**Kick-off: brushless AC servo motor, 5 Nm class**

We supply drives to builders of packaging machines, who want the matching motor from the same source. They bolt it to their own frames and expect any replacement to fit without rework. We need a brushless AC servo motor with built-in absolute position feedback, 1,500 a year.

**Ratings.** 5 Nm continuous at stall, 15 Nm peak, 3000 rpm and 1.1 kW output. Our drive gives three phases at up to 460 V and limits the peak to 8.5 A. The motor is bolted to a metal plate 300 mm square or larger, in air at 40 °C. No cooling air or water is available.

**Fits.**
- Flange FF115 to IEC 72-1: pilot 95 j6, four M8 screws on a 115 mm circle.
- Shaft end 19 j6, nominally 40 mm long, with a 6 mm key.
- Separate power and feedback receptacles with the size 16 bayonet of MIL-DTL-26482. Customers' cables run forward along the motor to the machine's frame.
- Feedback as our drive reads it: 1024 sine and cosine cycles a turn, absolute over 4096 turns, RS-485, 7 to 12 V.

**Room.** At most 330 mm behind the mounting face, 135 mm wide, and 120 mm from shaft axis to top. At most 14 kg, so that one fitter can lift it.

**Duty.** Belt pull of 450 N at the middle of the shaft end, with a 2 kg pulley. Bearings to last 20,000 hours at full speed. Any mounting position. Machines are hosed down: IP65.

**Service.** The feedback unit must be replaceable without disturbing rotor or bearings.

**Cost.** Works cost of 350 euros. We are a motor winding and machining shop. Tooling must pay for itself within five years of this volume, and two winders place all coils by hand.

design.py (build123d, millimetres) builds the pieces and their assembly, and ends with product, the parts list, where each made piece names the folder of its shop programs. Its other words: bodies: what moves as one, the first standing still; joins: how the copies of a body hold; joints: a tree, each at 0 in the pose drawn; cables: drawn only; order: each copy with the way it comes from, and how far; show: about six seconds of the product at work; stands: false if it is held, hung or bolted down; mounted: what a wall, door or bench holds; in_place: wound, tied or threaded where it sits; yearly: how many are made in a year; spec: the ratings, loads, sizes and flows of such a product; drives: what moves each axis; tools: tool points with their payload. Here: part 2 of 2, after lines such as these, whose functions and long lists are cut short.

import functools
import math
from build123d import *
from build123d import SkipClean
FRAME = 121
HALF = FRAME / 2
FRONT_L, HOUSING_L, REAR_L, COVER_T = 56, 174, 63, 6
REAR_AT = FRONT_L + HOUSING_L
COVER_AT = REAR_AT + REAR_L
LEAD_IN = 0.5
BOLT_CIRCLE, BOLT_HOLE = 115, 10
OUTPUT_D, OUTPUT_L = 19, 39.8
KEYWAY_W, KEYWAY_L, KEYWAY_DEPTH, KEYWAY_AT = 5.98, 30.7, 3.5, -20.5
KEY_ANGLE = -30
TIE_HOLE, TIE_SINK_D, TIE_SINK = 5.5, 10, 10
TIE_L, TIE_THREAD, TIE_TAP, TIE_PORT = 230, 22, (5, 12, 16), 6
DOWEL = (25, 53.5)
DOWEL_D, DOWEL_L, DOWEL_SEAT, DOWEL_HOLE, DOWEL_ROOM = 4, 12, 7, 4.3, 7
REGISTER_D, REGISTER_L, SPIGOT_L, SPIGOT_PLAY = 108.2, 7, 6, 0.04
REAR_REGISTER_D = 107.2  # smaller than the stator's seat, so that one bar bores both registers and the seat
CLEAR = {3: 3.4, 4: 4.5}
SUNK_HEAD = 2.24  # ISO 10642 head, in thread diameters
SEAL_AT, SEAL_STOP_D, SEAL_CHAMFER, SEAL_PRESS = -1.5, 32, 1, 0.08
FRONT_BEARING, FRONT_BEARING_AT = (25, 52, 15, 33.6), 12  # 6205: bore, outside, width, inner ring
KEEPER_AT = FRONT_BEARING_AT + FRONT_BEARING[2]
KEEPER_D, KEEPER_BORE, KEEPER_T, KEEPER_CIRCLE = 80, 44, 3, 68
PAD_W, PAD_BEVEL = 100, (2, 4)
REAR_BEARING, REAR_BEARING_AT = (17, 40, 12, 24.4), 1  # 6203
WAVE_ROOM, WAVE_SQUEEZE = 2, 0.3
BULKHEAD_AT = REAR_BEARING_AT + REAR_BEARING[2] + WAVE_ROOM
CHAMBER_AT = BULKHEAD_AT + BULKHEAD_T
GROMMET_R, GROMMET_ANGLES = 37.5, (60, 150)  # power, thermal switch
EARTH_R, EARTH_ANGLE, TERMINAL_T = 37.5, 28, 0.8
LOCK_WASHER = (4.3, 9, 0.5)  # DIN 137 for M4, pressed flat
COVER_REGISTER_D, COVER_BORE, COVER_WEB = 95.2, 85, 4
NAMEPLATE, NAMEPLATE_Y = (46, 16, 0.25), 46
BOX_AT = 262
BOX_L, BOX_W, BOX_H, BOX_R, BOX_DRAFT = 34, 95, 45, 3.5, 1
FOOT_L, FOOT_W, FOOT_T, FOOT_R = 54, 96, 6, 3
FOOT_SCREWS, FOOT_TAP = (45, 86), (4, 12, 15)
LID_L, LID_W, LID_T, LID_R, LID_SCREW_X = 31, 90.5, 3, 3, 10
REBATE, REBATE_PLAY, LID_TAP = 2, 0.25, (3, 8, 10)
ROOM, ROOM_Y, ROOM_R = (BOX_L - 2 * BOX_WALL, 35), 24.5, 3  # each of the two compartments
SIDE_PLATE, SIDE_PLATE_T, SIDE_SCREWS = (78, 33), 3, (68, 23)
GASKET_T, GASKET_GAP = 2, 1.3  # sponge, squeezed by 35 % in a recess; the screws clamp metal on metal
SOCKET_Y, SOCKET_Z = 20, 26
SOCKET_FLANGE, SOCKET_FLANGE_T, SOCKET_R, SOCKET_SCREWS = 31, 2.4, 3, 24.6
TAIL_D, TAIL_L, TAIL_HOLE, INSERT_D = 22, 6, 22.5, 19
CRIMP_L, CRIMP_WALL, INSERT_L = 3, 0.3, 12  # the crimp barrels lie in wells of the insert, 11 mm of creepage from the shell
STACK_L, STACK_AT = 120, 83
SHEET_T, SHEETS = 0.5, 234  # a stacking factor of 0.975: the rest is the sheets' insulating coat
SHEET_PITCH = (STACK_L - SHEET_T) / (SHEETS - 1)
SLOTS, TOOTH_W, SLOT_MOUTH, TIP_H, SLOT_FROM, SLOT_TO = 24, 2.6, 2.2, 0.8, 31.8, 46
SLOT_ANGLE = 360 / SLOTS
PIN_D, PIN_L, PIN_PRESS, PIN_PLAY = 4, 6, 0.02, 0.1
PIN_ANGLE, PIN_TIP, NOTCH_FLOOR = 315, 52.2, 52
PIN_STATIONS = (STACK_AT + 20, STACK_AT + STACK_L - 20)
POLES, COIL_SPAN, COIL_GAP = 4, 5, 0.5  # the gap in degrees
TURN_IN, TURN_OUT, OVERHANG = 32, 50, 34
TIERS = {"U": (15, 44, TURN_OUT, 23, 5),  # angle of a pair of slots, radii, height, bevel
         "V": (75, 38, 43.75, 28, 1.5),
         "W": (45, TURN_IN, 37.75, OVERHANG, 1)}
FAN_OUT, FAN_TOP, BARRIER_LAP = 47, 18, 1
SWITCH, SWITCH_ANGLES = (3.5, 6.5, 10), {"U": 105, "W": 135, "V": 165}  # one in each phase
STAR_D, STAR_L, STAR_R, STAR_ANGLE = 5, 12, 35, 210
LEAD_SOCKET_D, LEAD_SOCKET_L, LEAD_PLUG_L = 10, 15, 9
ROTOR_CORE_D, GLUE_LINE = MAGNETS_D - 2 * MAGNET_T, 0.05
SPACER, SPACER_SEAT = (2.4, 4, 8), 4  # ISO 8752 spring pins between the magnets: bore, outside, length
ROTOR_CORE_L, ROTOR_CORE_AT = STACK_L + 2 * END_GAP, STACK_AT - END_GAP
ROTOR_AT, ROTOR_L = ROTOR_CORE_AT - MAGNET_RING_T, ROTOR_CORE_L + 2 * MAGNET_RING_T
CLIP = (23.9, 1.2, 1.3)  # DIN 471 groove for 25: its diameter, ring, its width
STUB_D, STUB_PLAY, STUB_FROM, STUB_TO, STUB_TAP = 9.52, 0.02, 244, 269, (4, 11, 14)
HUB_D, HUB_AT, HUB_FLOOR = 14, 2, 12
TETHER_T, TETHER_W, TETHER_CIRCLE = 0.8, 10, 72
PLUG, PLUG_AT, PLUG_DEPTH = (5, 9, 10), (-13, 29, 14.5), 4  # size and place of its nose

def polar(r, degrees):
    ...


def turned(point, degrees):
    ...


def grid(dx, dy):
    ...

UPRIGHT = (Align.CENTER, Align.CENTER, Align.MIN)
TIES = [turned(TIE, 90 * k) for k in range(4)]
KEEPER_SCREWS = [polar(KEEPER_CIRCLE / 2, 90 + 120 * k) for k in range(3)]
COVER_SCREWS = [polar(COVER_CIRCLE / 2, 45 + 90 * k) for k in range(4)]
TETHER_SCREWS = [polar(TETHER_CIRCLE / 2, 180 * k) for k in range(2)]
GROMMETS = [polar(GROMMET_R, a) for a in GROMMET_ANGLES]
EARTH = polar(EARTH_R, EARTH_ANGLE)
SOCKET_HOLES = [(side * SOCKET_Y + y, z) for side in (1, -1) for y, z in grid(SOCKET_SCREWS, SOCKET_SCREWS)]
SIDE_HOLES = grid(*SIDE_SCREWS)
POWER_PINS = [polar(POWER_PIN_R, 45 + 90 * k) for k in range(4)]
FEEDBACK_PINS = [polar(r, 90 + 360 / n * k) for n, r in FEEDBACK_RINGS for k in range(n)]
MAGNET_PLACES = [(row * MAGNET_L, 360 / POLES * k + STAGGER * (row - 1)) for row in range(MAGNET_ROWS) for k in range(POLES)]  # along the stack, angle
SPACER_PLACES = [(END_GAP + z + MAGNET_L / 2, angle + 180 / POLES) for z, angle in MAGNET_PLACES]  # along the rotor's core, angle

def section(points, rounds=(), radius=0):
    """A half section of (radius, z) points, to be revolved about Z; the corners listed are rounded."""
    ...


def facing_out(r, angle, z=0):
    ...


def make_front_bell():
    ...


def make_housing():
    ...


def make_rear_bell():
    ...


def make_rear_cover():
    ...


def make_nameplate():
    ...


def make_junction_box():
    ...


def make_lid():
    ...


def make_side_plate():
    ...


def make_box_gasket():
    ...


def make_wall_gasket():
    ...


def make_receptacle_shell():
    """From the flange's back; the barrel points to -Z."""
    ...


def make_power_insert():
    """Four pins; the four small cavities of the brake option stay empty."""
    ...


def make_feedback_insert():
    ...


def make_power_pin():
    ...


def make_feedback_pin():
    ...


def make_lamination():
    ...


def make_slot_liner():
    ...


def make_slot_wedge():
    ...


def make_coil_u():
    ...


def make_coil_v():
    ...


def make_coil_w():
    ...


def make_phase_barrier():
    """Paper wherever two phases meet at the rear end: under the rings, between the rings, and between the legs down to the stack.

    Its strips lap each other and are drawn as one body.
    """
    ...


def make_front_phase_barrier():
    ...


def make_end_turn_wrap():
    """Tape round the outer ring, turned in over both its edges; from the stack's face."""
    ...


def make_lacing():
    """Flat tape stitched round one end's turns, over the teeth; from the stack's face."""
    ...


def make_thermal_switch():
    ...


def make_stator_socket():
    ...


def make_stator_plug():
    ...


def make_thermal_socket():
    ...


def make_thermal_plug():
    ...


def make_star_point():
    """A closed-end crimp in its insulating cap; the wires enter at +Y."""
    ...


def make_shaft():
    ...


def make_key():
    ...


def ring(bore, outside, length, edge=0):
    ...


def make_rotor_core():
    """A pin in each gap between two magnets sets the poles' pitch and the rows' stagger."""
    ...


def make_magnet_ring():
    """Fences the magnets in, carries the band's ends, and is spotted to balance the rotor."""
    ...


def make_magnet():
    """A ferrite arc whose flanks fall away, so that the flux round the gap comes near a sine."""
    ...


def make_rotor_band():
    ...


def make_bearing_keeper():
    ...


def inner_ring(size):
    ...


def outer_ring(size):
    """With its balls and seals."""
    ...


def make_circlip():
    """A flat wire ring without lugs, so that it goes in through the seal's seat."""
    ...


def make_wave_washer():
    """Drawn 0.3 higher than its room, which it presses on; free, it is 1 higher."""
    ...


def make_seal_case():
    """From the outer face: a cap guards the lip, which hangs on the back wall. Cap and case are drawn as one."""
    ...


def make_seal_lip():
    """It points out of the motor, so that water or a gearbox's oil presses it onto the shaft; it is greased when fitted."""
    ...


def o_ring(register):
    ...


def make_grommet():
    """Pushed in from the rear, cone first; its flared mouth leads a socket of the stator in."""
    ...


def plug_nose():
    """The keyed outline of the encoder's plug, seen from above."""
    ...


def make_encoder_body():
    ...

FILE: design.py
def make_encoder_hub():
    end = STUB_TO - REAR_AT - CHAMBER_AT
    with BuildPart() as hub:
        revolve(section([(STUB_D / 2 + LEAD_IN, HUB_AT), (HUB_D / 2, HUB_AT), (HUB_D / 2, end + HUB_FLOOR), (CLEAR[4] / 2, end + HUB_FLOOR),
                         (CLEAR[4] / 2, end), (STUB_D / 2, end), (STUB_D / 2, HUB_AT + LEAD_IN)]), Axis.Z)
    return hub.part


def make_encoder_plug():
    with BuildPart() as plug:
        extrude(plug_nose(), amount=PLUG[1])
    return plug.part


def make_earth_terminal():
    """A ring terminal whose barrel is bent up, at +Y."""
    with BuildPart() as terminal:
        with BuildSketch():
            Circle(4)
            Rectangle(3.6, 7.5, align=(Align.CENTER, Align.MIN))
            Circle(LOCK_WASHER[0] / 2, mode=Mode.SUBTRACT)
        extrude(amount=TERMINAL_T)
        with Locations((0, 7.5)):
            Cylinder(1.9, 7, align=UPRIGHT)
    return terminal.part


def screw(kind, d, length):
    """A socket screw: "cap" ISO 4762, "button" ISO 7380 or "sunk" ISO 10642."""
    r = d / 2
    shank = [(0, -length), (r - 0.12 * d, -length), (r, 0.12 * d - length)]
    if kind == "cap":
        rim, top, key = {3: 2.75, 4: 3.5, 5: 4.25}[d], d, {3: 2.5, 4: 3, 5: 4}[d]
        outline = section([*shank, (r, 0), (rim, 0), (rim, 0.92 * d), (rim - 0.08 * d, d), (0, d)])
    elif kind == "button":
        rim, top, key = 0.95 * d, 0.55 * d, {3: 2, 4: 2.5}[d]
        outline = section([*shank, (r, 0), (rim, 0), (rim, 0.1 * d), (0.7 * d, top), (0, top)], (6,), 0.5 * d)
    else:
        rim, top, key = d * SUNK_HEAD / 2, 0, {3: 2, 4: 2.5}[d]
        outline = section([*shank, (r, r - rim), (rim, 0), (0, 0)])
    with BuildPart() as part:
        revolve(outline, Axis.Z)
        with BuildSketch(Plane.XY.offset(top)):
            RegularPolygon(key / 2, 6, major_radius=False)
        extrude(amount=-0.55 * d if kind == "cap" else -0.35 * d, mode=Mode.SUBTRACT)
    return part.part


def dowel_pin(d, length):
    with BuildPart() as dowel:
        Cylinder(d / 2, length, align=UPRIGHT)
        chamfer(dowel.edges().filter_by(GeomType.CIRCLE), 0.3)
    return dowel.part


def make_dowel():
    return dowel_pin(DOWEL_D, DOWEL_L)


def make_stator_pin():
    return dowel_pin(PIN_D, PIN_L)


def make_magnet_pin():
    return ring(*SPACER, 0.3)


# ======== Places

FLIP = Rot(180, 0, 0)
SQUEEZE = (GASKET_T - GASKET_GAP) / 2
STACK_END = STACK_AT + STACK_L
LEADS_AT = STACK_END + OVERHANG
MATED_AT = LEADS_AT + LEAD_SOCKET_L
BULKHEAD = REAR_AT + CHAMBER_AT  # its rear face
SOCKET_AT, SIDE_AT = BOX_AT - BOX_L / 2, BOX_AT + BOX_L / 2
LID_Z = BOX_H - REBATE
SLOT_ANGLES = [SLOT_ANGLE * (k + 0.5) for k in range(SLOTS)]
COIL_ANGLES = {phase: [tier[0] + 360 / POLES * (k + 0.5) for k in range(POLES)] for phase, tier in TIERS.items()}


def at(station, place=(0, 0), angle=0):
    """A frame on or beside the motor's axis."""
    return Location(Plane.YZ) * Pos(place[0], place[1] + HALF, station) * Rot(Z=angle)


def on_rotor(station, angle=0):
    return at(station, angle=KEY_ANGLE + angle)


def on_box(x, y, z):
    return Location((BOX_AT + x, y, FRAME + z))


def on_wall(station, y, place=(0, 0)):
    """A frame at the height of the receptacles."""
    return at(station, (y + place[0], HALF + SOCKET_Z + place[1]))


if __name__ == "__main__":
    lamination, liner, wedge, switch, lacing = make_lamination(), make_slot_liner(), make_slot_wedge(), make_thermal_switch(), make_lacing()
    magnet, magnet_ring, magnet_pin = make_magnet(), make_magnet_ring(), make_magnet_pin()
    dowel, stator_pin, grommet = make_dowel(), make_stator_pin(), make_grommet()
    shell, power_pin, feedback_pin = make_receptacle_shell(), make_power_pin(), make_feedback_pin()
    box_gasket, wall_gasket = make_box_gasket(), make_wall_gasket()
    tie_screw, keeper_screw, tether_screw = screw("cap", 5, TIE_L), screw("cap", 4, 12), screw("cap", 3, 5)
    foot_screw, side_screw, flange_screw, cover_screw = screw("button", 4, 16), screw("button", 3, 8), screw("button", 3, 6), screw("sunk", 4, 16)
    coil_u, coil_v, coil_w, wrap = make_coil_u(), make_coil_v(), make_coil_w(), make_end_turn_wrap()
    assembly = Compound(children=[
        at(FRONT_L) * make_housing(),  # Housing-1
        at(0) * make_front_bell(),  # Front bell-1
        at(REAR_AT) * make_rear_bell(),  # Rear bell-1
        at(COVER_AT) * make_rear_cover(),  # Rear cover-1
        *[at(TIE_SINK, p) * FLIP * tie_screw for p in TIES],  # Tie screw
        *[at(s, DOWEL) * dowel for s in (FRONT_L - DOWEL_SEAT, REAR_AT + DOWEL_SEAT - DOWEL_L)],  # Dowel
        *[at(s) * facing_out(PIN_TIP, PIN_ANGLE) * stator_pin for s in PIN_STATIONS],  # Stator pin
        at(FRONT_L + SPIGOT_L / 2) * o_ring(REGISTER_D),  # Case O-ring-1
        at(REAR_AT - SPIGOT_L / 2) * o_ring(REAR_REGISTER_D),  # Rear case O-ring-1
        at(COVER_AT - SPIGOT_L / 2) * o_ring(COVER_REGISTER_D),  # Cover O-ring-1
        *[at(COVER_AT + COVER_T, p) * cover_screw for p in COVER_SCREWS],  # Cover screw
        Location((REAR_AT + REAR_L / 2, PAD_W / 2, HALF + NAMEPLATE_Y), (-90, 0, 0)) * make_nameplate(),  # Nameplate-1
        *[at(STACK_AT + k * SHEET_PITCH) * lamination for k in range(SHEETS)],  # Lamination
        *[at(STACK_AT, angle=a) * liner for a in SLOT_ANGLES],  # Slot liner
        *[at(STACK_AT, angle=a) * wedge for a in SLOT_ANGLES],  # Slot wedge
        *[at(STACK_AT, angle=a) * coil_u for a in COIL_ANGLES["U"]],  # Stator winding U
        *[at(STACK_AT, angle=a) * coil_v for a in COIL_ANGLES["V"]],  # Stator winding V
        *[at(STACK_AT, angle=a) * coil_w for a in COIL_ANGLES["W"]],  # Stator winding W
        at(STACK_END) * make_phase_barrier(),  # Phase barrier-1
        at(STACK_AT) * make_front_phase_barrier(),  # Front phase barrier-1
        *[place * wrap for place in (at(STACK_AT) * FLIP, at(STACK_END))],  # End-turn wrap
        *[place * lacing for place in (at(STACK_AT) * FLIP, at(STACK_END))],  # Lacing
        *[at(STACK_END + FAN_TOP, polar(TURN_IN, a), a) * switch for a in SWITCH_ANGLES.values()],  # Thermal switch
        at(LEADS_AT + STAR_D / 2, polar(STAR_R, STAR_ANGLE), STAR_ANGLE) * make_star_point(),  # Star point-1
        at(LEADS_AT, GROMMETS[0]) * make_stator_socket(),  # Stator socket-1
        at(MATED_AT, GROMMETS[0]) * make_stator_plug(),  # Stator plug-1
        at(LEADS_AT, GROMMETS[1]) * make_thermal_socket(),  # Thermal socket-1
        at(MATED_AT, GROMMETS[1]) * make_thermal_plug(),  # Thermal plug-1
        on_rotor(0) * make_shaft(),  # Shaft-1
        on_rotor(KEYWAY_AT) * Pos(X=OUTPUT_D / 2 - KEYWAY_DEPTH) * make_key(),  # Key-1
        on_rotor(ROTOR_CORE_AT) * make_rotor_core(),  # Rotor core-1
        *[on_rotor(s) * magnet_ring for s in (ROTOR_AT, ROTOR_CORE_AT + ROTOR_CORE_L)],  # Magnet ring
        *[on_rotor(ROTOR_CORE_AT + z) * facing_out(ROTOR_CORE_D / 2 - SPACER_SEAT, a) * magnet_pin for z, a in SPACER_PLACES],  # Magnet pin
        *[on_rotor(STACK_AT + z, a) * magnet for z, a in MAGNET_PLACES],  # Rotor magnet
        on_rotor(ROTOR_AT + LEAD_IN) * make_rotor_band(),  # Rotor band-1
        at(FRONT_BEARING_AT) * inner_ring(FRONT_BEARING),  # Front bearing inner ring-1
        at(FRONT_BEARING_AT) * outer_ring(FRONT_BEARING),  # Front bearing outer ring-1
        at(REAR_AT + REAR_BEARING_AT) * inner_ring(REAR_BEARING),  # Rear bearing inner ring-1
        at(REAR_AT + REAR_BEARING_AT) * outer_ring(REAR_BEARING),  # Rear bearing outer ring-1
        on_rotor(FRONT_BEARING_AT - CLIP[1]) * make_circlip(),  # Circlip-1
        at(KEEPER_AT) * make_bearing_keeper(),  # Bearing keeper-1
        *[at(KEEPER_AT + KEEPER_T, p) * keeper_screw for p in KEEPER_SCREWS],  # Keeper screw
        at(REAR_AT + BULKHEAD_AT - WAVE_ROOM - WAVE_SQUEEZE / 2) * make_wave_washer(),  # Wave washer-1
        at(SEAL_AT) * make_seal_case(),  # Shaft seal case-1
        at(SEAL_AT) * make_seal_lip(),  # Shaft seal lip-1
        at(BULKHEAD) * make_encoder_body(),  # Encoder body-1
        at(BULKHEAD) * make_encoder_hub(),  # Encoder hub-1
        at(BULKHEAD) * make_encoder_plug(),  # Encoder plug-1
        on_rotor(STUB_TO + HUB_FLOOR) * screw("cap", 4, 20),  # Encoder screw-1
        *[at(BULKHEAD + TETHER_T, p) * tether_screw for p in TETHER_SCREWS],  # Tether screw
        *[at(REAR_AT + BULKHEAD_AT, p) * grommet for p in GROMMETS],  # Grommet
        at(BULKHEAD, EARTH, EARTH_ANGLE) * make_earth_terminal(),  # Earth terminal-1
        at(BULKHEAD + TERMINAL_T, EARTH) * ring(*LOCK_WASHER),  # Earth washer-1
        at(BULKHEAD + TERMINAL_T + LOCK_WASHER[2], EARTH) * screw("cap", 4, 6),  # Earth screw-1
        on_box(0, 0, 0) * make_junction_box(),  # Junction box-1
        *[on_box(0, y, z - SQUEEZE) * box_gasket for z in (0, LID_Z - GASKET_GAP) for y in (ROOM_Y, -ROOM_Y)],  # Box gasket
        *[on_box(x, y, FOOT_T) * foot_screw for x, y in grid(*FOOT_SCREWS)],  # Box screw
        on_box(0, 0, LID_Z) * make_lid(),  # Lid-1
        on_box(LID_SCREW_X, 0, LID_Z + LID_T) * screw("sunk", 3, 10),  # Lid screw-1
        *[on_wall(s - SQUEEZE, y) * wall_gasket for s in (SOCKET_AT, SIDE_AT - GASKET_GAP) for y in (SOCKET_Y, -SOCKET_Y)],  # Wall gasket
        on_wall(SIDE_AT, 0) * make_side_plate(),  # Side plate-1
        *[on_wall(SIDE_AT + SIDE_PLATE_T, 0, p) * side_screw for p in SIDE_HOLES],  # Side screw
        on_wall(SOCKET_AT, SOCKET_Y) * shell,  # Power shell-1
        on_wall(SOCKET_AT, SOCKET_Y) * make_power_insert(),  # Power insert-1
        *[on_wall(SOCKET_AT, SOCKET_Y, p) * power_pin for p in POWER_PINS],  # Power pin
        on_wall(SOCKET_AT, -SOCKET_Y) * shell,  # Feedback shell-1
        on_wall(SOCKET_AT, -SOCKET_Y) * make_feedback_insert(),  # Feedback insert-1
        *[on_wall(SOCKET_AT, -SOCKET_Y, p) * feedback_pin for p in FEEDBACK_PINS],  # Feedback pin
        *[on_wall(SOCKET_AT - SOCKET_FLANGE_T, 0, p) * FLIP * flange_screw for p in SOCKET_HOLES],  # Receptacle screw
    ])


# ======== The product

def copies(name, count):
    return [f"{name}-{k + 1}" for k in range(count)]


def made(folder, material, finish):
    return {"folder": folder, "material": material, "finish": finish}


def bought(name, material, finish, **more):
    return {"bought": name, "material": material, "finish": finish, **more}


def one_by_one(names, way, travel):
    return [{"put": [name], "from": way, "travel": travel} for name in names]


def point(station, place=(0, 0)):
    return [round(v, 2) for v in (station, place[0], HALF + place[1])]


def wire(d, colour, *stops):
    return {"d": d, "finish": f"{colour} rubber", "through": [["case", point(s, p), [round(v, 2) for v in way]] for s, p, way in stops]}


def radial(angle):
    return [0, *(round(v, 3) for v in polar(1, angle))]


def on_turns(r, height, angle, back=0, out=0, around=0):
    """A stop by the rear end turns, heading back, outward and round the axis."""
    return STACK_END + height, polar(r, angle), (back, *turned((out, around), angle))


def along_turns(r, height, start, end):
    """Stops along an arc by the rear end turns."""
    steps = math.ceil(abs(end - start) / 30)
    return [on_turns(r, height, start + (end - start) * k / steps, around=math.copysign(1, end - start)) for k in range(steps + 1)]


def coil_at(phase, angle):
    return f"Stator winding {phase}-{int((angle - TIERS[phase][0]) % 360 * POLES / 360) + 1}"


def wind(phase):
    """A phase's coils are wound on formers and drawn in through the slots' mouths; the same stroke pushes their wedges in."""
    coils = copies(f"Stator winding {phase}", POLES)
    return [{"put": [wedge for wedge, name in zip(WEDGES, SLOT_COILS) if name in coils], "from": FRONT, "travel": 165},
            *[{"put": [name], "in_place": "wound"} for name in coils]]


def legs(phase, k):
    """The angles at which the current enters and leaves the k-th coil of a phase: every second coil is run through backward."""
    first = LINE_ENDS[phase] + 360 / POLES * k
    return (first, first + COIL_SPAN * SLOT_ANGLE)[::-1 if k % 2 else 1]


def jumper(phase, k):
    """From one coil to the next: finish to finish, start to start, finish to finish."""
    return wire(JUMPER_D, "white", *along_turns(*JUMPER_LANES[phase][k % 2], legs(phase, k)[1], legs(phase, k + 1)[0]))


def star_end(phase):
    return legs(phase, POLES - 1)[1]


def into_socket(which, side, out=0):
    """Into the foot of one of the stator's sockets, heading round the axis."""
    angle = GROMMET_ANGLES[which]
    across = -side * math.sqrt((LEAD_SOCKET_D / 2) ** 2 - out ** 2)
    return LEADS_AT + 2, turned((GROMMET_R + out, across), angle), (0, *turned((0, side), angle))


def at_switch(phase, side, back=0, out=0, around=0):
    return on_turns(TURN_IN - SLEEVED_D / 2, FAN_TOP - SWITCH[2] / 2, SWITCH_ANGLES[phase] + 4 * side, back, out, around)


def switch_link(a, b):
    return wire(SLEEVED_D, "orange", at_switch(a, 1, out=-0.3, around=1),
                on_turns(TURN_IN - BARRIER_LAP - SLEEVED_D, FAN_TOP - SWITCH[2] / 2, (SWITCH_ANGLES[a] + SWITCH_ANGLES[b]) / 2, around=1), at_switch(b, -1, out=0.3, around=1))


def from_plug(which, offset, bend):
    """Out of a plug's back, and round a bend upward."""
    y, z = (c + o for c, o in zip(GROMMETS[which], offset))
    return [(PLUG_END, (y, z), REAR), (bend, (y, z + bend - PLUG_END), UP)]


def to_pin(side, pin, bend):
    """Up through the pad into the box, and forward along a well of the insert into a contact's crimp barrel."""
    y, z = side * SOCKET_Y + pin[0], HALF + SOCKET_Z + pin[1]
    return [(bend, (y, z - (bend - INSERT_END)), UP), (INSERT_END, (y, z), FRONT), (CRIMP_AT, (y, z), FRONT)]


FRONT, REAR, UP, DOWN = [-1, 0, 0], [1, 0, 0], [0, 0, 1], [0, 0, -1]
BLACK = "black paint"
ENCODER = "multi-turn absolute optical encoder 58 mm, 1024 sin/cos, 4096 turns, RS-485, 7-12 V 80 mA, blind hollow shaft 9.52, spring tether"
POWER_SOCKET = "bayonet power receptacle size 16, square flange, 4 crimp pins 600 V 23 A"
FEEDBACK_SOCKET = "bayonet signal receptacle size 16, square flange, 17 crimp pins 5 A"
SHAFT_SEAL = "radial shaft seal DIN 3760 C 22x35x7 FKM, stainless spring"
WIRE = "enamelled copper magnet wire 0.75 mm grade 2, inverter grade class H, coil of 88 turns, 460 V 2.84 A"
PHASE_PAPER = "phase paper strips, aramid paper 0.25 mm, class H"
LAMINATIONS, LINERS, WEDGES = copies("Lamination", SHEETS), copies("Slot liner", SLOTS), copies("Slot wedge", SLOTS)
MAGNETS, MAGNET_PINS = copies("Rotor magnet", len(MAGNET_PLACES)), copies("Magnet pin", len(SPACER_PLACES))
SWITCHES, STATOR_PINS = copies("Thermal switch", len(SWITCH_ANGLES)), copies("Stator pin", len(PIN_STATIONS))
BARRIERS, BOX_GASKETS, WALL_GASKETS = ["Front phase barrier-1", "Phase barrier-1"], copies("Box gasket", 4), copies("Wall gasket", 4)
SLOT_COILS = [coil_at("UUWWVV"[k % 6], a) for k, a in enumerate(SLOT_ANGLES)]
POWER_PARTS = ["Power shell-1", "Power insert-1", *copies("Power pin", len(POWER_PINS))]
FEEDBACK_PARTS = ["Feedback shell-1", "Feedback insert-1", *copies("Feedback pin", len(FEEDBACK_PINS))]

PHASE_D, SIGNAL_D = 2.2, 1  # over the insulation: 1 mm2 and 0.14 mm2
JUMPER_D, SLEEVED_D = 1.2, 1.6  # in glass sleeving: the coils' own wire, and the switches' silicone leads
CRIMP_AT, INSERT_END, PLUG_END = SOCKET_AT + TAIL_L + CRIMP_L, SOCKET_AT + INSERT_L, MATED_AT + LEAD_PLUG_L
NEAR_BEND, FAR_BEND = INSERT_END + 7, INSERT_END + 10.8
LINE_ENDS = {"U": 22.5, "V": 82.5, "W": -37.5}  # the slots at which the phases begin, 120 electrical degrees apart
JUMPER_LANES = {"U": ((44.6, 23.6), (45.9, 23)), "V": ((38.6, 28.6), (40, 28.6)), "W": ((31.1, 25), (31.1, 27))}  # radius, height
EARTH_BARREL = [c + o for c, o in zip(EARTH, turned((0, 7.5), EARTH_ANGLE))]
INTO_STAR = [(LEADS_AT + STAR_D / 2, turned((STAR_R + out, STAR_L / 2), STAR_ANGLE), (0, *turned((0, -1), STAR_ANGLE))) for out in (JUMPER_D, 0, -JUMPER_D)]
ENCODER_WIRES = ("red", "blue", "white", "brown", "pink", "black", "grey", "green")  # +Us, 0 V, sin, ref sin, cos, ref cos, data +, data -
PLUG_WAYS = [(BULKHEAD + PLUG_AT[2] + 2 * k - 3, PLUG_AT[0] + side) for k in range(4) for side in (-1, 1)]
SIGNAL_PINS = sorted(FEEDBACK_PINS[6:], key=lambda p: (round(p[1]), p[0]))  # the outer ring, from the bottom up

product = {
    "name": "Brushless AC servo motor, 5 Nm, with absolute encoder and junction box",
    "yearly": 1500,
    "pieces": {
        "Housing": made("housing", "aluminium 6063-T6", BLACK),
        # The four castings are heat treated to T6 before they are machined
        "Front bell": made("front_bell", "aluminium A356", BLACK),
        "Rear bell": made("rear_bell", "aluminium A356", BLACK),
        "Rear cover": made("rear_cover", "aluminium A356", BLACK),
        "Junction box": made("junction_box", "aluminium A356", BLACK),
        "Lid": made("lid", "aluminium 5052-H32", BLACK),
        "Side plate": made("side_plate", "aluminium 5052-H32", BLACK),
        "Box gasket": made("box_gasket", "foam", "black rubber"),  # closed-cell silicone sponge, good for 200 C
        "Wall gasket": made("wall_gasket", "foam", "black rubber"),  # the same sponge
        "Nameplate": made("nameplate", "PET", "light grey plastic"),
        "Lamination": made("lamination", "electrical steel M400-50A", "steel"),
        "Shaft": made("shaft", "steel C45", "steel"),
        "Rotor core": made("rotor_core", "alloy steel 42CrMo4", "steel"),  # quenched and tempered: its shrink fit puts 300 MPa on the bore
        "Magnet ring": made("magnet_ring", "aluminium 6061-T6", "aluminium"),
        "Bearing keeper": made("bearing_keeper", "steel C45", "zinc steel"),
        # A phase is four coils in series, 6 ohm cold. The wire's squares fill 73 % of a lined slot and of an end turn
        "Stator winding U": bought(WIRE + ", phase U", "copper", "copper", grams=155),
        "Stator winding V": bought(WIRE + ", phase V", "copper", "copper", grams=155),
        "Stator winding W": bought(WIRE + ", phase W", "copper", "copper", grams=155),
        "Slot liner": bought("cuffed slot liner, aramid paper 0.25 mm, class H", "aramid paper", "#e8dcb8 plastic", grams=1, flexible=True),
        "Slot wedge": bought("formed U slot wedge, aramid paper 0.3 mm, class H", "aramid paper", "#e8dcb8 plastic", grams=0.4, flexible=True),
        "Phase barrier": bought(PHASE_PAPER + ", rear set", "aramid paper", "#e8dcb8 plastic", grams=4, flexible=True),
        "Front phase barrier": bought(PHASE_PAPER + ", front set", "aramid paper", "#e8dcb8 plastic", grams=4, flexible=True),
        "End-turn wrap": bought("aramid paper tape 22 x 0.25, class H", "aramid paper", "#e8dcb8 plastic", grams=1.7, flexible=True),
        "Lacing": bought("woven glass lacing tape 2.4 x 0.25", "fabric", "white fabric", grams=2, flexible=True),
        "Thermal switch": bought("bimetal thermal switch with reinforced insulation, double sleeve 4 kV, normally closed, opens at 155 C, 1 A 115 V", "steel", "white plastic", grams=1.5),
        "Star point": bought("insulated closed-end crimp splice 600 V 20 A, class H", "copper", "white plastic", grams=2),
        "Stator socket": bought("keyed round 3-way crimp socket 630 V 12 A, side entry", "PPS-GF40", "brown plastic", grams=3),
        "Stator plug": bought("keyed round 3-way crimp plug 630 V 12 A", "PPS-GF40", "brown plastic", grams=3),
        "Thermal socket": bought("keyed round 2-way crimp socket, insulated for 4 kV, side entry", "PPS-GF40", "brown plastic", grams=2),
        "Thermal plug": bought("keyed round 2-way crimp plug 250 V 4 A", "PPS-GF40", "brown plastic", grams=2),
        # On a 300 mm plate in air of 40 C, 2.84 A bring winding and magnets to 115 C at most, and then give 5.1 Nm; 8.5 A give 15 Nm,
        # and put 395 kA/m on the edges of cold magnets. These are magnetised after they are bonded and banded
        "Rotor magnet": bought("sintered La-Co ferrite arc magnet, Br 0.46 T, HcJ 430 kA/m, R29 x R21 x 40, 78 degrees", "ferrite", "dark grey plastic", grams=52),
        "Magnet pin": bought("spring pin ISO 8752 4x8, stainless", "stainless spring steel 301", "steel"),
        "Rotor band": bought("resin-filled glass banding tape, class H", "glass fibre", "#c9b26b plastic", grams=22),
        "Key": bought("parallel key DIN 6885 A 6x6x30", "steel C45", "steel"),
        # Both bearings are sealed and greased for life; balls and seals are drawn as part of the outer ring
        "Front bearing inner ring": {"bought": "BEARING 6205"},
        "Front bearing outer ring": {"bought": "BEARING 6205"},
        "Rear bearing inner ring": {"bought": "BEARING 6203"},
        "Rear bearing outer ring": {"bought": "BEARING 6203"},
        "Circlip": bought("flat wire circlip 25x1.2 without lugs, for a DIN 471 groove", "spring steel", "blackened steel", flexible=True),
        "Wave washer": bought("wave spring washer 31x39x0.5 for a 6203 bearing, three waves, free height 3, 100 N at 2", "spring steel", "blackened steel", flexible=True),
        "Shaft seal case": bought(SHAFT_SEAL, "steel DC01", "steel"),
        "Shaft seal lip": bought(SHAFT_SEAL, "rubber FKM", "black rubber"),
        "Case O-ring": {"bought": "ORING 105x2", "material": "rubber FKM"},
        "Rear case O-ring": {"bought": "ORING 104x2", "material": "rubber FKM"},
        "Cover O-ring": {"bought": "ORING 92x2", "material": "rubber FKM"},
        "Encoder body": bought(ENCODER, "aluminium", "aluminium", grams=190),
        "Encoder hub": bought(ENCODER, "stainless steel 303", "steel", grams=25),
        "Encoder plug": bought("keyed 8-way crimp plug, 2 mm pitch", "PBT-GF30", "white plastic", grams=1),
        "Grommet": bought("rubber grommet 11 x 14 x 5", "silicone", "black rubber"),
        "Earth terminal": bought("crimp ring terminal M4, 1.5 mm2, bent 90 degrees", "copper", "tin"),
        "Power shell": bought(POWER_SOCKET, "aluminium", "nickel"),
        "Power insert": bought(POWER_SOCKET, "rubber CR", "dark grey rubber"),
        "Power pin": bought(POWER_SOCKET, "brass", "gold"),
        "Feedback shell": bought(FEEDBACK_SOCKET, "aluminium", "nickel"),
        "Feedback insert": bought(FEEDBACK_SOCKET, "rubber CR", "black rubber"),
        "Feedback pin": bought(FEEDBACK_SOCKET, "brass", "gold"),
        "Dowel": {"bought": f"ISO2338 {DOWEL_D}x{DOWEL_L}"},
        "Stator pin": {"bought": f"ISO2338 {PIN_D}x{PIN_L}"},
        "Tie screw": bought(f"motor through bolt M5 x {TIE_L}, socket head, class 10.9", "bolt steel 23MnB4", "blackened steel",
                            threads=[{"male": True, "d": 5, "pitch": 0.8, "from": [0, 0, TIE_THREAD - TIE_L], "to": [0, 0, -TIE_L]}]),
        "Keeper screw": {"bought": "ISO4762 M4x12"},
        "Encoder screw": {"bought": "ISO4762 M4x20"},
        "Tether screw": {"bought": "ISO4762 M3x5"},
        "Earth washer": {"bought": "DIN137 M4"},
        "Earth screw": {"bought": "ISO4762 M4x6"},
        "Cover screw": {"bought": "ISO10642 M4x16", "finish": "blackened steel"},
        "Box screw": {"bought": "ISO7380 M4x16", "finish": "blackened steel"},
        "Lid screw": {"bought": "ISO10642 M3x10", "finish": "blackened steel"},
        "Side screw": {"bought": "ISO7380 M3x8", "finish": "blackened steel"},
        "Receptacle screw": {"bought": "ISO7380 M3x6", "finish": "blackened steel"},
    },
    "bodies": {
        "case": ["Housing-1"],
        "rotor": ["Shaft-1", "Key-1", "Rotor core-1", "Magnet ring-1", "Magnet ring-2", *MAGNETS, *MAGNET_PINS, "Rotor band-1", "Circlip-1",
                  "Front bearing inner ring-1", "Rear bearing inner ring-1", "Encoder hub-1", "Encoder screw-1"],
    },
    # Every screw but the earth screw, which has a spring washer, is set with medium threadlocker
    "joins": [
        *[[a, b, "weld"] for a, b in zip(LAMINATIONS, LAMINATIONS[1:])],  # four seams along the stack
        # The whole stack is shrunk into an H6 seat, on a film of heat-curing retaining compound that also carries its heat;
        [LAMINATIONS[-1], "Housing-1", "press"], [LAMINATIONS[-1], "Housing-1", "glue"],
        *[[pin, "Housing-1", "press"] for pin in STATOR_PINS],  # on sealant, and painted over
        # The impregnating varnish bonds liners, wedges, coils, barriers and wraps to each other and to every sheet; one of each is named
        *[[liner, LAMINATIONS[SHEETS // 2], "glue"] for liner in LINERS],
        *[[liner, other, "glue"] for others in (SLOT_COILS, WEDGES) for liner, other in zip(LINERS, others)],
        *[[paper, "Stator winding U-1", "glue"] for paper in (*copies("End-turn wrap", 2), *BARRIERS)],
        *[[switch, coil_at(phase, angle), "glue"] for switch, (phase, angle) in zip(SWITCHES, SWITCH_ANGLES.items())],
        *[[name, coil_at("W", angle), "glue"] for name, angle in zip(("Stator socket-1", "Thermal socket-1", "Star point-1"), (*GROMMET_ANGLES, STAR_ANGLE))],
        ["Lacing-1", "Stator winding W-1", "tie"], ["Lacing-2", "Stator winding W-1", "tie"],  # round all twelve coils and the leads
        ["Rotor core-1", "Shaft-1", "press"],  # shrunk on at 280 C
        ["Magnet ring-1", "Shaft-1", "press"], ["Magnet ring-2", "Shaft-1", "press"],
        *[[pin, "Rotor core-1", "press"] for pin in MAGNET_PINS],
        *[[m, "Rotor core-1", "glue"] for m in MAGNETS],
        *[["Rotor band-1", name, "glue"] for name in (*copies("Magnet ring", 2), *MAGNETS)],
        ["Front bearing inner ring-1", "Shaft-1", "press"], ["Rear bearing inner ring-1", "Shaft-1", "press"],  # k5
        ["Key-1", "Shaft-1", "press"], ["Circlip-1", "Shaft-1", "snap"],
        ["Shaft seal case-1", "Front bell-1", "press"],
        ["Dowel-1", "Front bell-1", "press"], ["Dowel-2", "Rear bell-1", "press"],  # m6 in H7, both drawn at the nominal size
        # Each plug has a latch
        ["Encoder plug-1", "Encoder body-1", "press"], ["Stator plug-1", "Stator socket-1", "press"], ["Thermal plug-1", "Thermal socket-1", "press"],
        ["Nameplate-1", "Rear bell-1", "glue"],
    ],
    "joints": [{"name": "shaft", "type": "hinge", "on": "case", "moves": "rotor", "at": point(0), "axis": REAR}],
    # All twelve coils drive all twelve magnets
    "drives": [{"joint": "shaft", "by": ["Stator winding U-1", "Rotor magnet-1"], "rated": 5, "peak": 15, "speed": 18000, "brake": False}],
    # A motor has no payload: this is a pulley or coupling
    "tools": [{"on": "Shaft-1", "at": point(-OUTPUT_L / 2), "payload_kg": 2}],

    # The drive amplifier stands in a cabinet with the fuses and the current limit; its stop button and the thermal trip cut its output.
    # Motor rail: three phases, to 460 V, 2.84 A rated and 8.5 A peak, from the drive through three pins of the power receptacle (23 A each)
    #   and a 1 mm2 silicone pigtail to the stator's plug (12 A), and from its socket to the windings U, V and W, which meet in the star point.
    #   The fourth pin earths the case.
    # Encoder rail: 7 to 12 V, 80 mA, from the drive through the feedback receptacle and the encoder's plug; sine, cosine and RS-485 go back the same way.
    # Thermal trip: 24 V, 10 mA from the drive's trip input, through two more pins of the feedback receptacle and the thermal plug to the three
    #   switches in series, whose leads are sleeved. There is no brake and no fan.
    "cables": [
        *[jumper(phase, k) for phase in TIERS for k in range(POLES - 1)],
        wire(PHASE_D, "brown", on_turns(45.4, TIERS["U"][3], LINE_ENDS["U"], back=1), on_turns(42.5, OVERHANG + 0.5, 36, 0.4, -0.3, 1), into_socket(0, 1, 2)),
        wire(PHASE_D, "black", on_turns(41, TIERS["V"][3], LINE_ENDS["V"], back=1), into_socket(0, -1, 2)),
        wire(PHASE_D, "blue", on_turns(35, OVERHANG + PHASE_D / 2, LINE_ENDS["W"], around=1), *along_turns(35, OVERHANG + 1.5, -20, 35), into_socket(0, 1, -2)),
        wire(JUMPER_D, "white", on_turns(*JUMPER_LANES["U"][1], star_end("U"), back=1), *along_turns(39.5, OVERHANG, 275, 240), INTO_STAR[0]),
        wire(JUMPER_D, "white", on_turns(*JUMPER_LANES["V"][1], star_end("V"), back=1), *along_turns(37.5, OVERHANG + 1, 340, 240), INTO_STAR[1]),
        wire(JUMPER_D, "white", on_turns(34, OVERHANG + JUMPER_D / 2, star_end("W"), 0.4, 0, -1), INTO_STAR[2]),
        switch_link("U", "W"), switch_link("W", "V"),
        wire(SLEEVED_D, "orange", at_switch("U", -1, 1, -0.2), on_turns(29.3, 27, 103, 1, 0, 0.2), on_turns(31, OVERHANG + 1.5, 120, 0.3, 0.4, 1), into_socket(1, 1, -2)),
        wire(SLEEVED_D, "orange", at_switch("V", 1, 1, -0.2), on_turns(29, 28, 188, 1, 0, -0.1), on_turns(32, OVERHANG + 1.5, 175, 0.25, 0.5, -1), into_socket(1, -1, -2)),
        wire(PHASE_D, "brown", *from_plug(0, (2.4, -1.4), FAR_BEND), *to_pin(1, POWER_PINS[0], FAR_BEND)),
        wire(PHASE_D, "black", *from_plug(0, (0, -1.4), FAR_BEND), *to_pin(1, POWER_PINS[1], FAR_BEND)),
        wire(PHASE_D, "blue", *from_plug(0, (-2.4, 1.4), FAR_BEND), *to_pin(1, POWER_PINS[2], NEAR_BEND)),
        wire(PHASE_D, "green", (BULKHEAD + 7, EARTH_BARREL, REAR), (NEAR_BEND, (EARTH_BARREL[0], EARTH_BARREL[1] + 7), UP), *to_pin(1, POWER_PINS[3], NEAR_BEND)),
        *[wire(SIGNAL_D, "orange", *from_plug(1, (side, 0), PLUG_END + 3.5), *to_pin(-1, pin, INSERT_END + 3.2)) for side, pin in zip((-1, 1), SIGNAL_PINS)],
        *[wire(SIGNAL_D, colour, (s, (y, PLUG_AT[1] + PLUG[1]), UP), *to_pin(-1, pin, s)) for colour, (s, y), pin in zip(ENCODER_WIRES, PLUG_WAYS, SIGNAL_PINS[2:])],
    ],
    "order": [
        {"put": LAMINATIONS[:1]},
        *one_by_one(LAMINATIONS[1:], REAR, 1),
        {"put": LINERS, "from": REAR, "travel": 130},
        *wind("U"),
        {"put": BARRIERS, "in_place": "threaded"},  # the strips are tucked in after U and after V
        *wind("V"),
        *wind("W"),
        *[{"put": [name], "from": radial(angle + 180), "travel": 10} for name, angle in zip(SWITCHES, SWITCH_ANGLES.values())],
        {"put": ["Star point-1", "Stator socket-1", "Thermal socket-1"], "from": REAR, "travel": 10},
        {"put": copies("End-turn wrap", 2), "in_place": "wound"},
        {"put": copies("Lacing", 2), "in_place": "tied"},
        {"group": "housing", "steps": [{"put": ["Housing-1"]}, {"put": STATOR_PINS, "from": radial(PIN_ANGLE), "travel": 15}]},
        {"put": ["@housing"], "from": REAR, "travel": 600},  # lowered on at 150 C, its pins in the notch; it is clear of the stator after 200
        {"group": "rear end", "steps": [
            {"put": ["Rear bell-1"]},
            {"put": ["Dowel-2"], "from": FRONT, "travel": 15},
            {"put": ["Rear case O-ring-1"], "from": FRONT, "travel": 10},
            {"put": copies("Grommet", 2), "from": REAR, "travel": 55},
            {"put": ["Wave washer-1"], "from": FRONT, "travel": 25}]},
        {"put": ["@rear end"], "from": REAR, "travel": 35},
        # The keeper is dropped into its pilot and screwed down while the bell is open
        {"group": "front end", "steps": [
            {"put": ["Front bell-1"]},
            {"put": ["Front bearing inner ring-1", "Front bearing outer ring-1"], "from": REAR, "travel": 55},
            {"put": ["Bearing keeper-1"], "from": REAR, "travel": 40},
            {"put": copies("Keeper screw", 3), "from": REAR, "travel": 50},
            {"put": ["Dowel-1"], "from": REAR, "travel": 15},
            {"put": ["Case O-ring-1"], "from": REAR, "travel": 10}]},
        {"group": "rotor", "steps": [
            {"put": ["Shaft-1"]},
            *one_by_one(["Magnet ring-1", "Rotor core-1", "Magnet ring-2"], REAR, 195),
            *[{"put": [name], "from": radial(KEY_ANGLE + a), "travel": 20} for name, (_, a) in zip(MAGNET_PINS + MAGNETS, SPACER_PLACES + MAGNET_PLACES)],
            {"put": ["Rotor band-1"], "in_place": "wound"},
            {"put": ["Rear bearing inner ring-1", "Rear bearing outer ring-1"], "from": REAR, "travel": 45},
            {"put": ["@front end"], "from": FRONT, "travel": 110},  # pressed on by a sleeve that reaches the inner ring through the seal's seat
            {"put": ["Circlip-1"], "from": FRONT, "travel": 55}]},
        {"put": ["@rotor"], "from": FRONT, "travel": 225},
        {"put": copies("Tie screw", 4), "from": FRONT, "travel": 245},
        {"put": ["Encoder body-1", "Encoder hub-1"], "from": REAR, "travel": 50},
        {"put": ["Encoder screw-1", *copies("Tether screw", 2)], "from": REAR, "travel": 55},
        {"group": "box", "steps": [{"put": ["Junction box-1"]}, {"put": BOX_GASKETS[:2], "from": DOWN, "travel": 10}]},
        {"put": ["@box"], "from": UP, "travel": 20},
        {"put": copies("Box screw", 4), "from": UP, "travel": 60},
        {"put": WALL_GASKETS[:2], "from": FRONT, "travel": 20},
        # Each receptacle comes with its pigtails, whose plugs go ahead of it through the wall and drop down the pad's window
        {"put": POWER_PARTS, "from": FRONT, "travel": 25},
        {"put": FEEDBACK_PARTS, "from": FRONT, "travel": 25},
        {"put": copies("Receptacle screw", 8), "from": FRONT, "travel": 25},
        *one_by_one(["Earth terminal-1", "Earth washer-1", "Earth screw-1"], REAR, 55),
        {"put": ["Stator plug-1", "Thermal plug-1"], "from": REAR, "travel": 50},
        {"put": ["Encoder plug-1"], "path": [[0, 0, PLUG_DEPTH + 0.5], [40, 0, 0]]},
        {"put": WALL_GASKETS[2:], "from": REAR, "travel": 20},
        {"put": ["Side plate-1"], "from": REAR, "travel": 20},
        {"put": copies("Side screw", 4), "from": REAR, "travel": 20},
        {"put": BOX_GASKETS[2:], "from": UP, "travel": 20},
        *one_by_one(["Lid-1", "Lid screw-1"], UP, 20),
        {"group": "cover", "steps": [{"put": ["Rear cover-1"]}, {"put": ["Cover O-ring-1"], "from": FRONT, "travel": 10}]},
        {"put": ["@cover"], "from": REAR, "travel": 20},
        {"put": copies("Cover screw", 4), "from": REAR, "travel": 25},
        {"put": ["Shaft seal case-1", "Shaft seal lip-1"], "from": FRONT, "travel": 50},
        {"put": ["Key-1"], "from": radial(KEY_ANGLE), "travel": 10},
        {"put": ["Nameplate-1"], "from": [0, 1, 0], "travel": 15},
    ],
    "show": [{"move": {"shaft": 180}, "seconds": 1}, {"move": {"shaft": 1260}, "seconds": 2.5, "steady": True}, {"move": {"shaft": 0}, "seconds": 2.5}],
    "stands": False,  # in use it hangs on four M8 screws; on a bench it lies steady to 28 degrees
    "mounted": ["Front bell-1"],
    "spec": {"size": [338.8, FRAME, 167], "grams": 12700, "volts": 460, "watts": 1100, "ip": 65,
             "mates": [["Front bell-1", f"PCD {BOLT_CIRCLE}"]],
             "loads": [{"on": "Shaft-1", "newtons": 450, "way": DOWN, "at": point(-OUTPUT_L / 2)}, {"joint": "shaft", "newton_metres": 15}]},
}
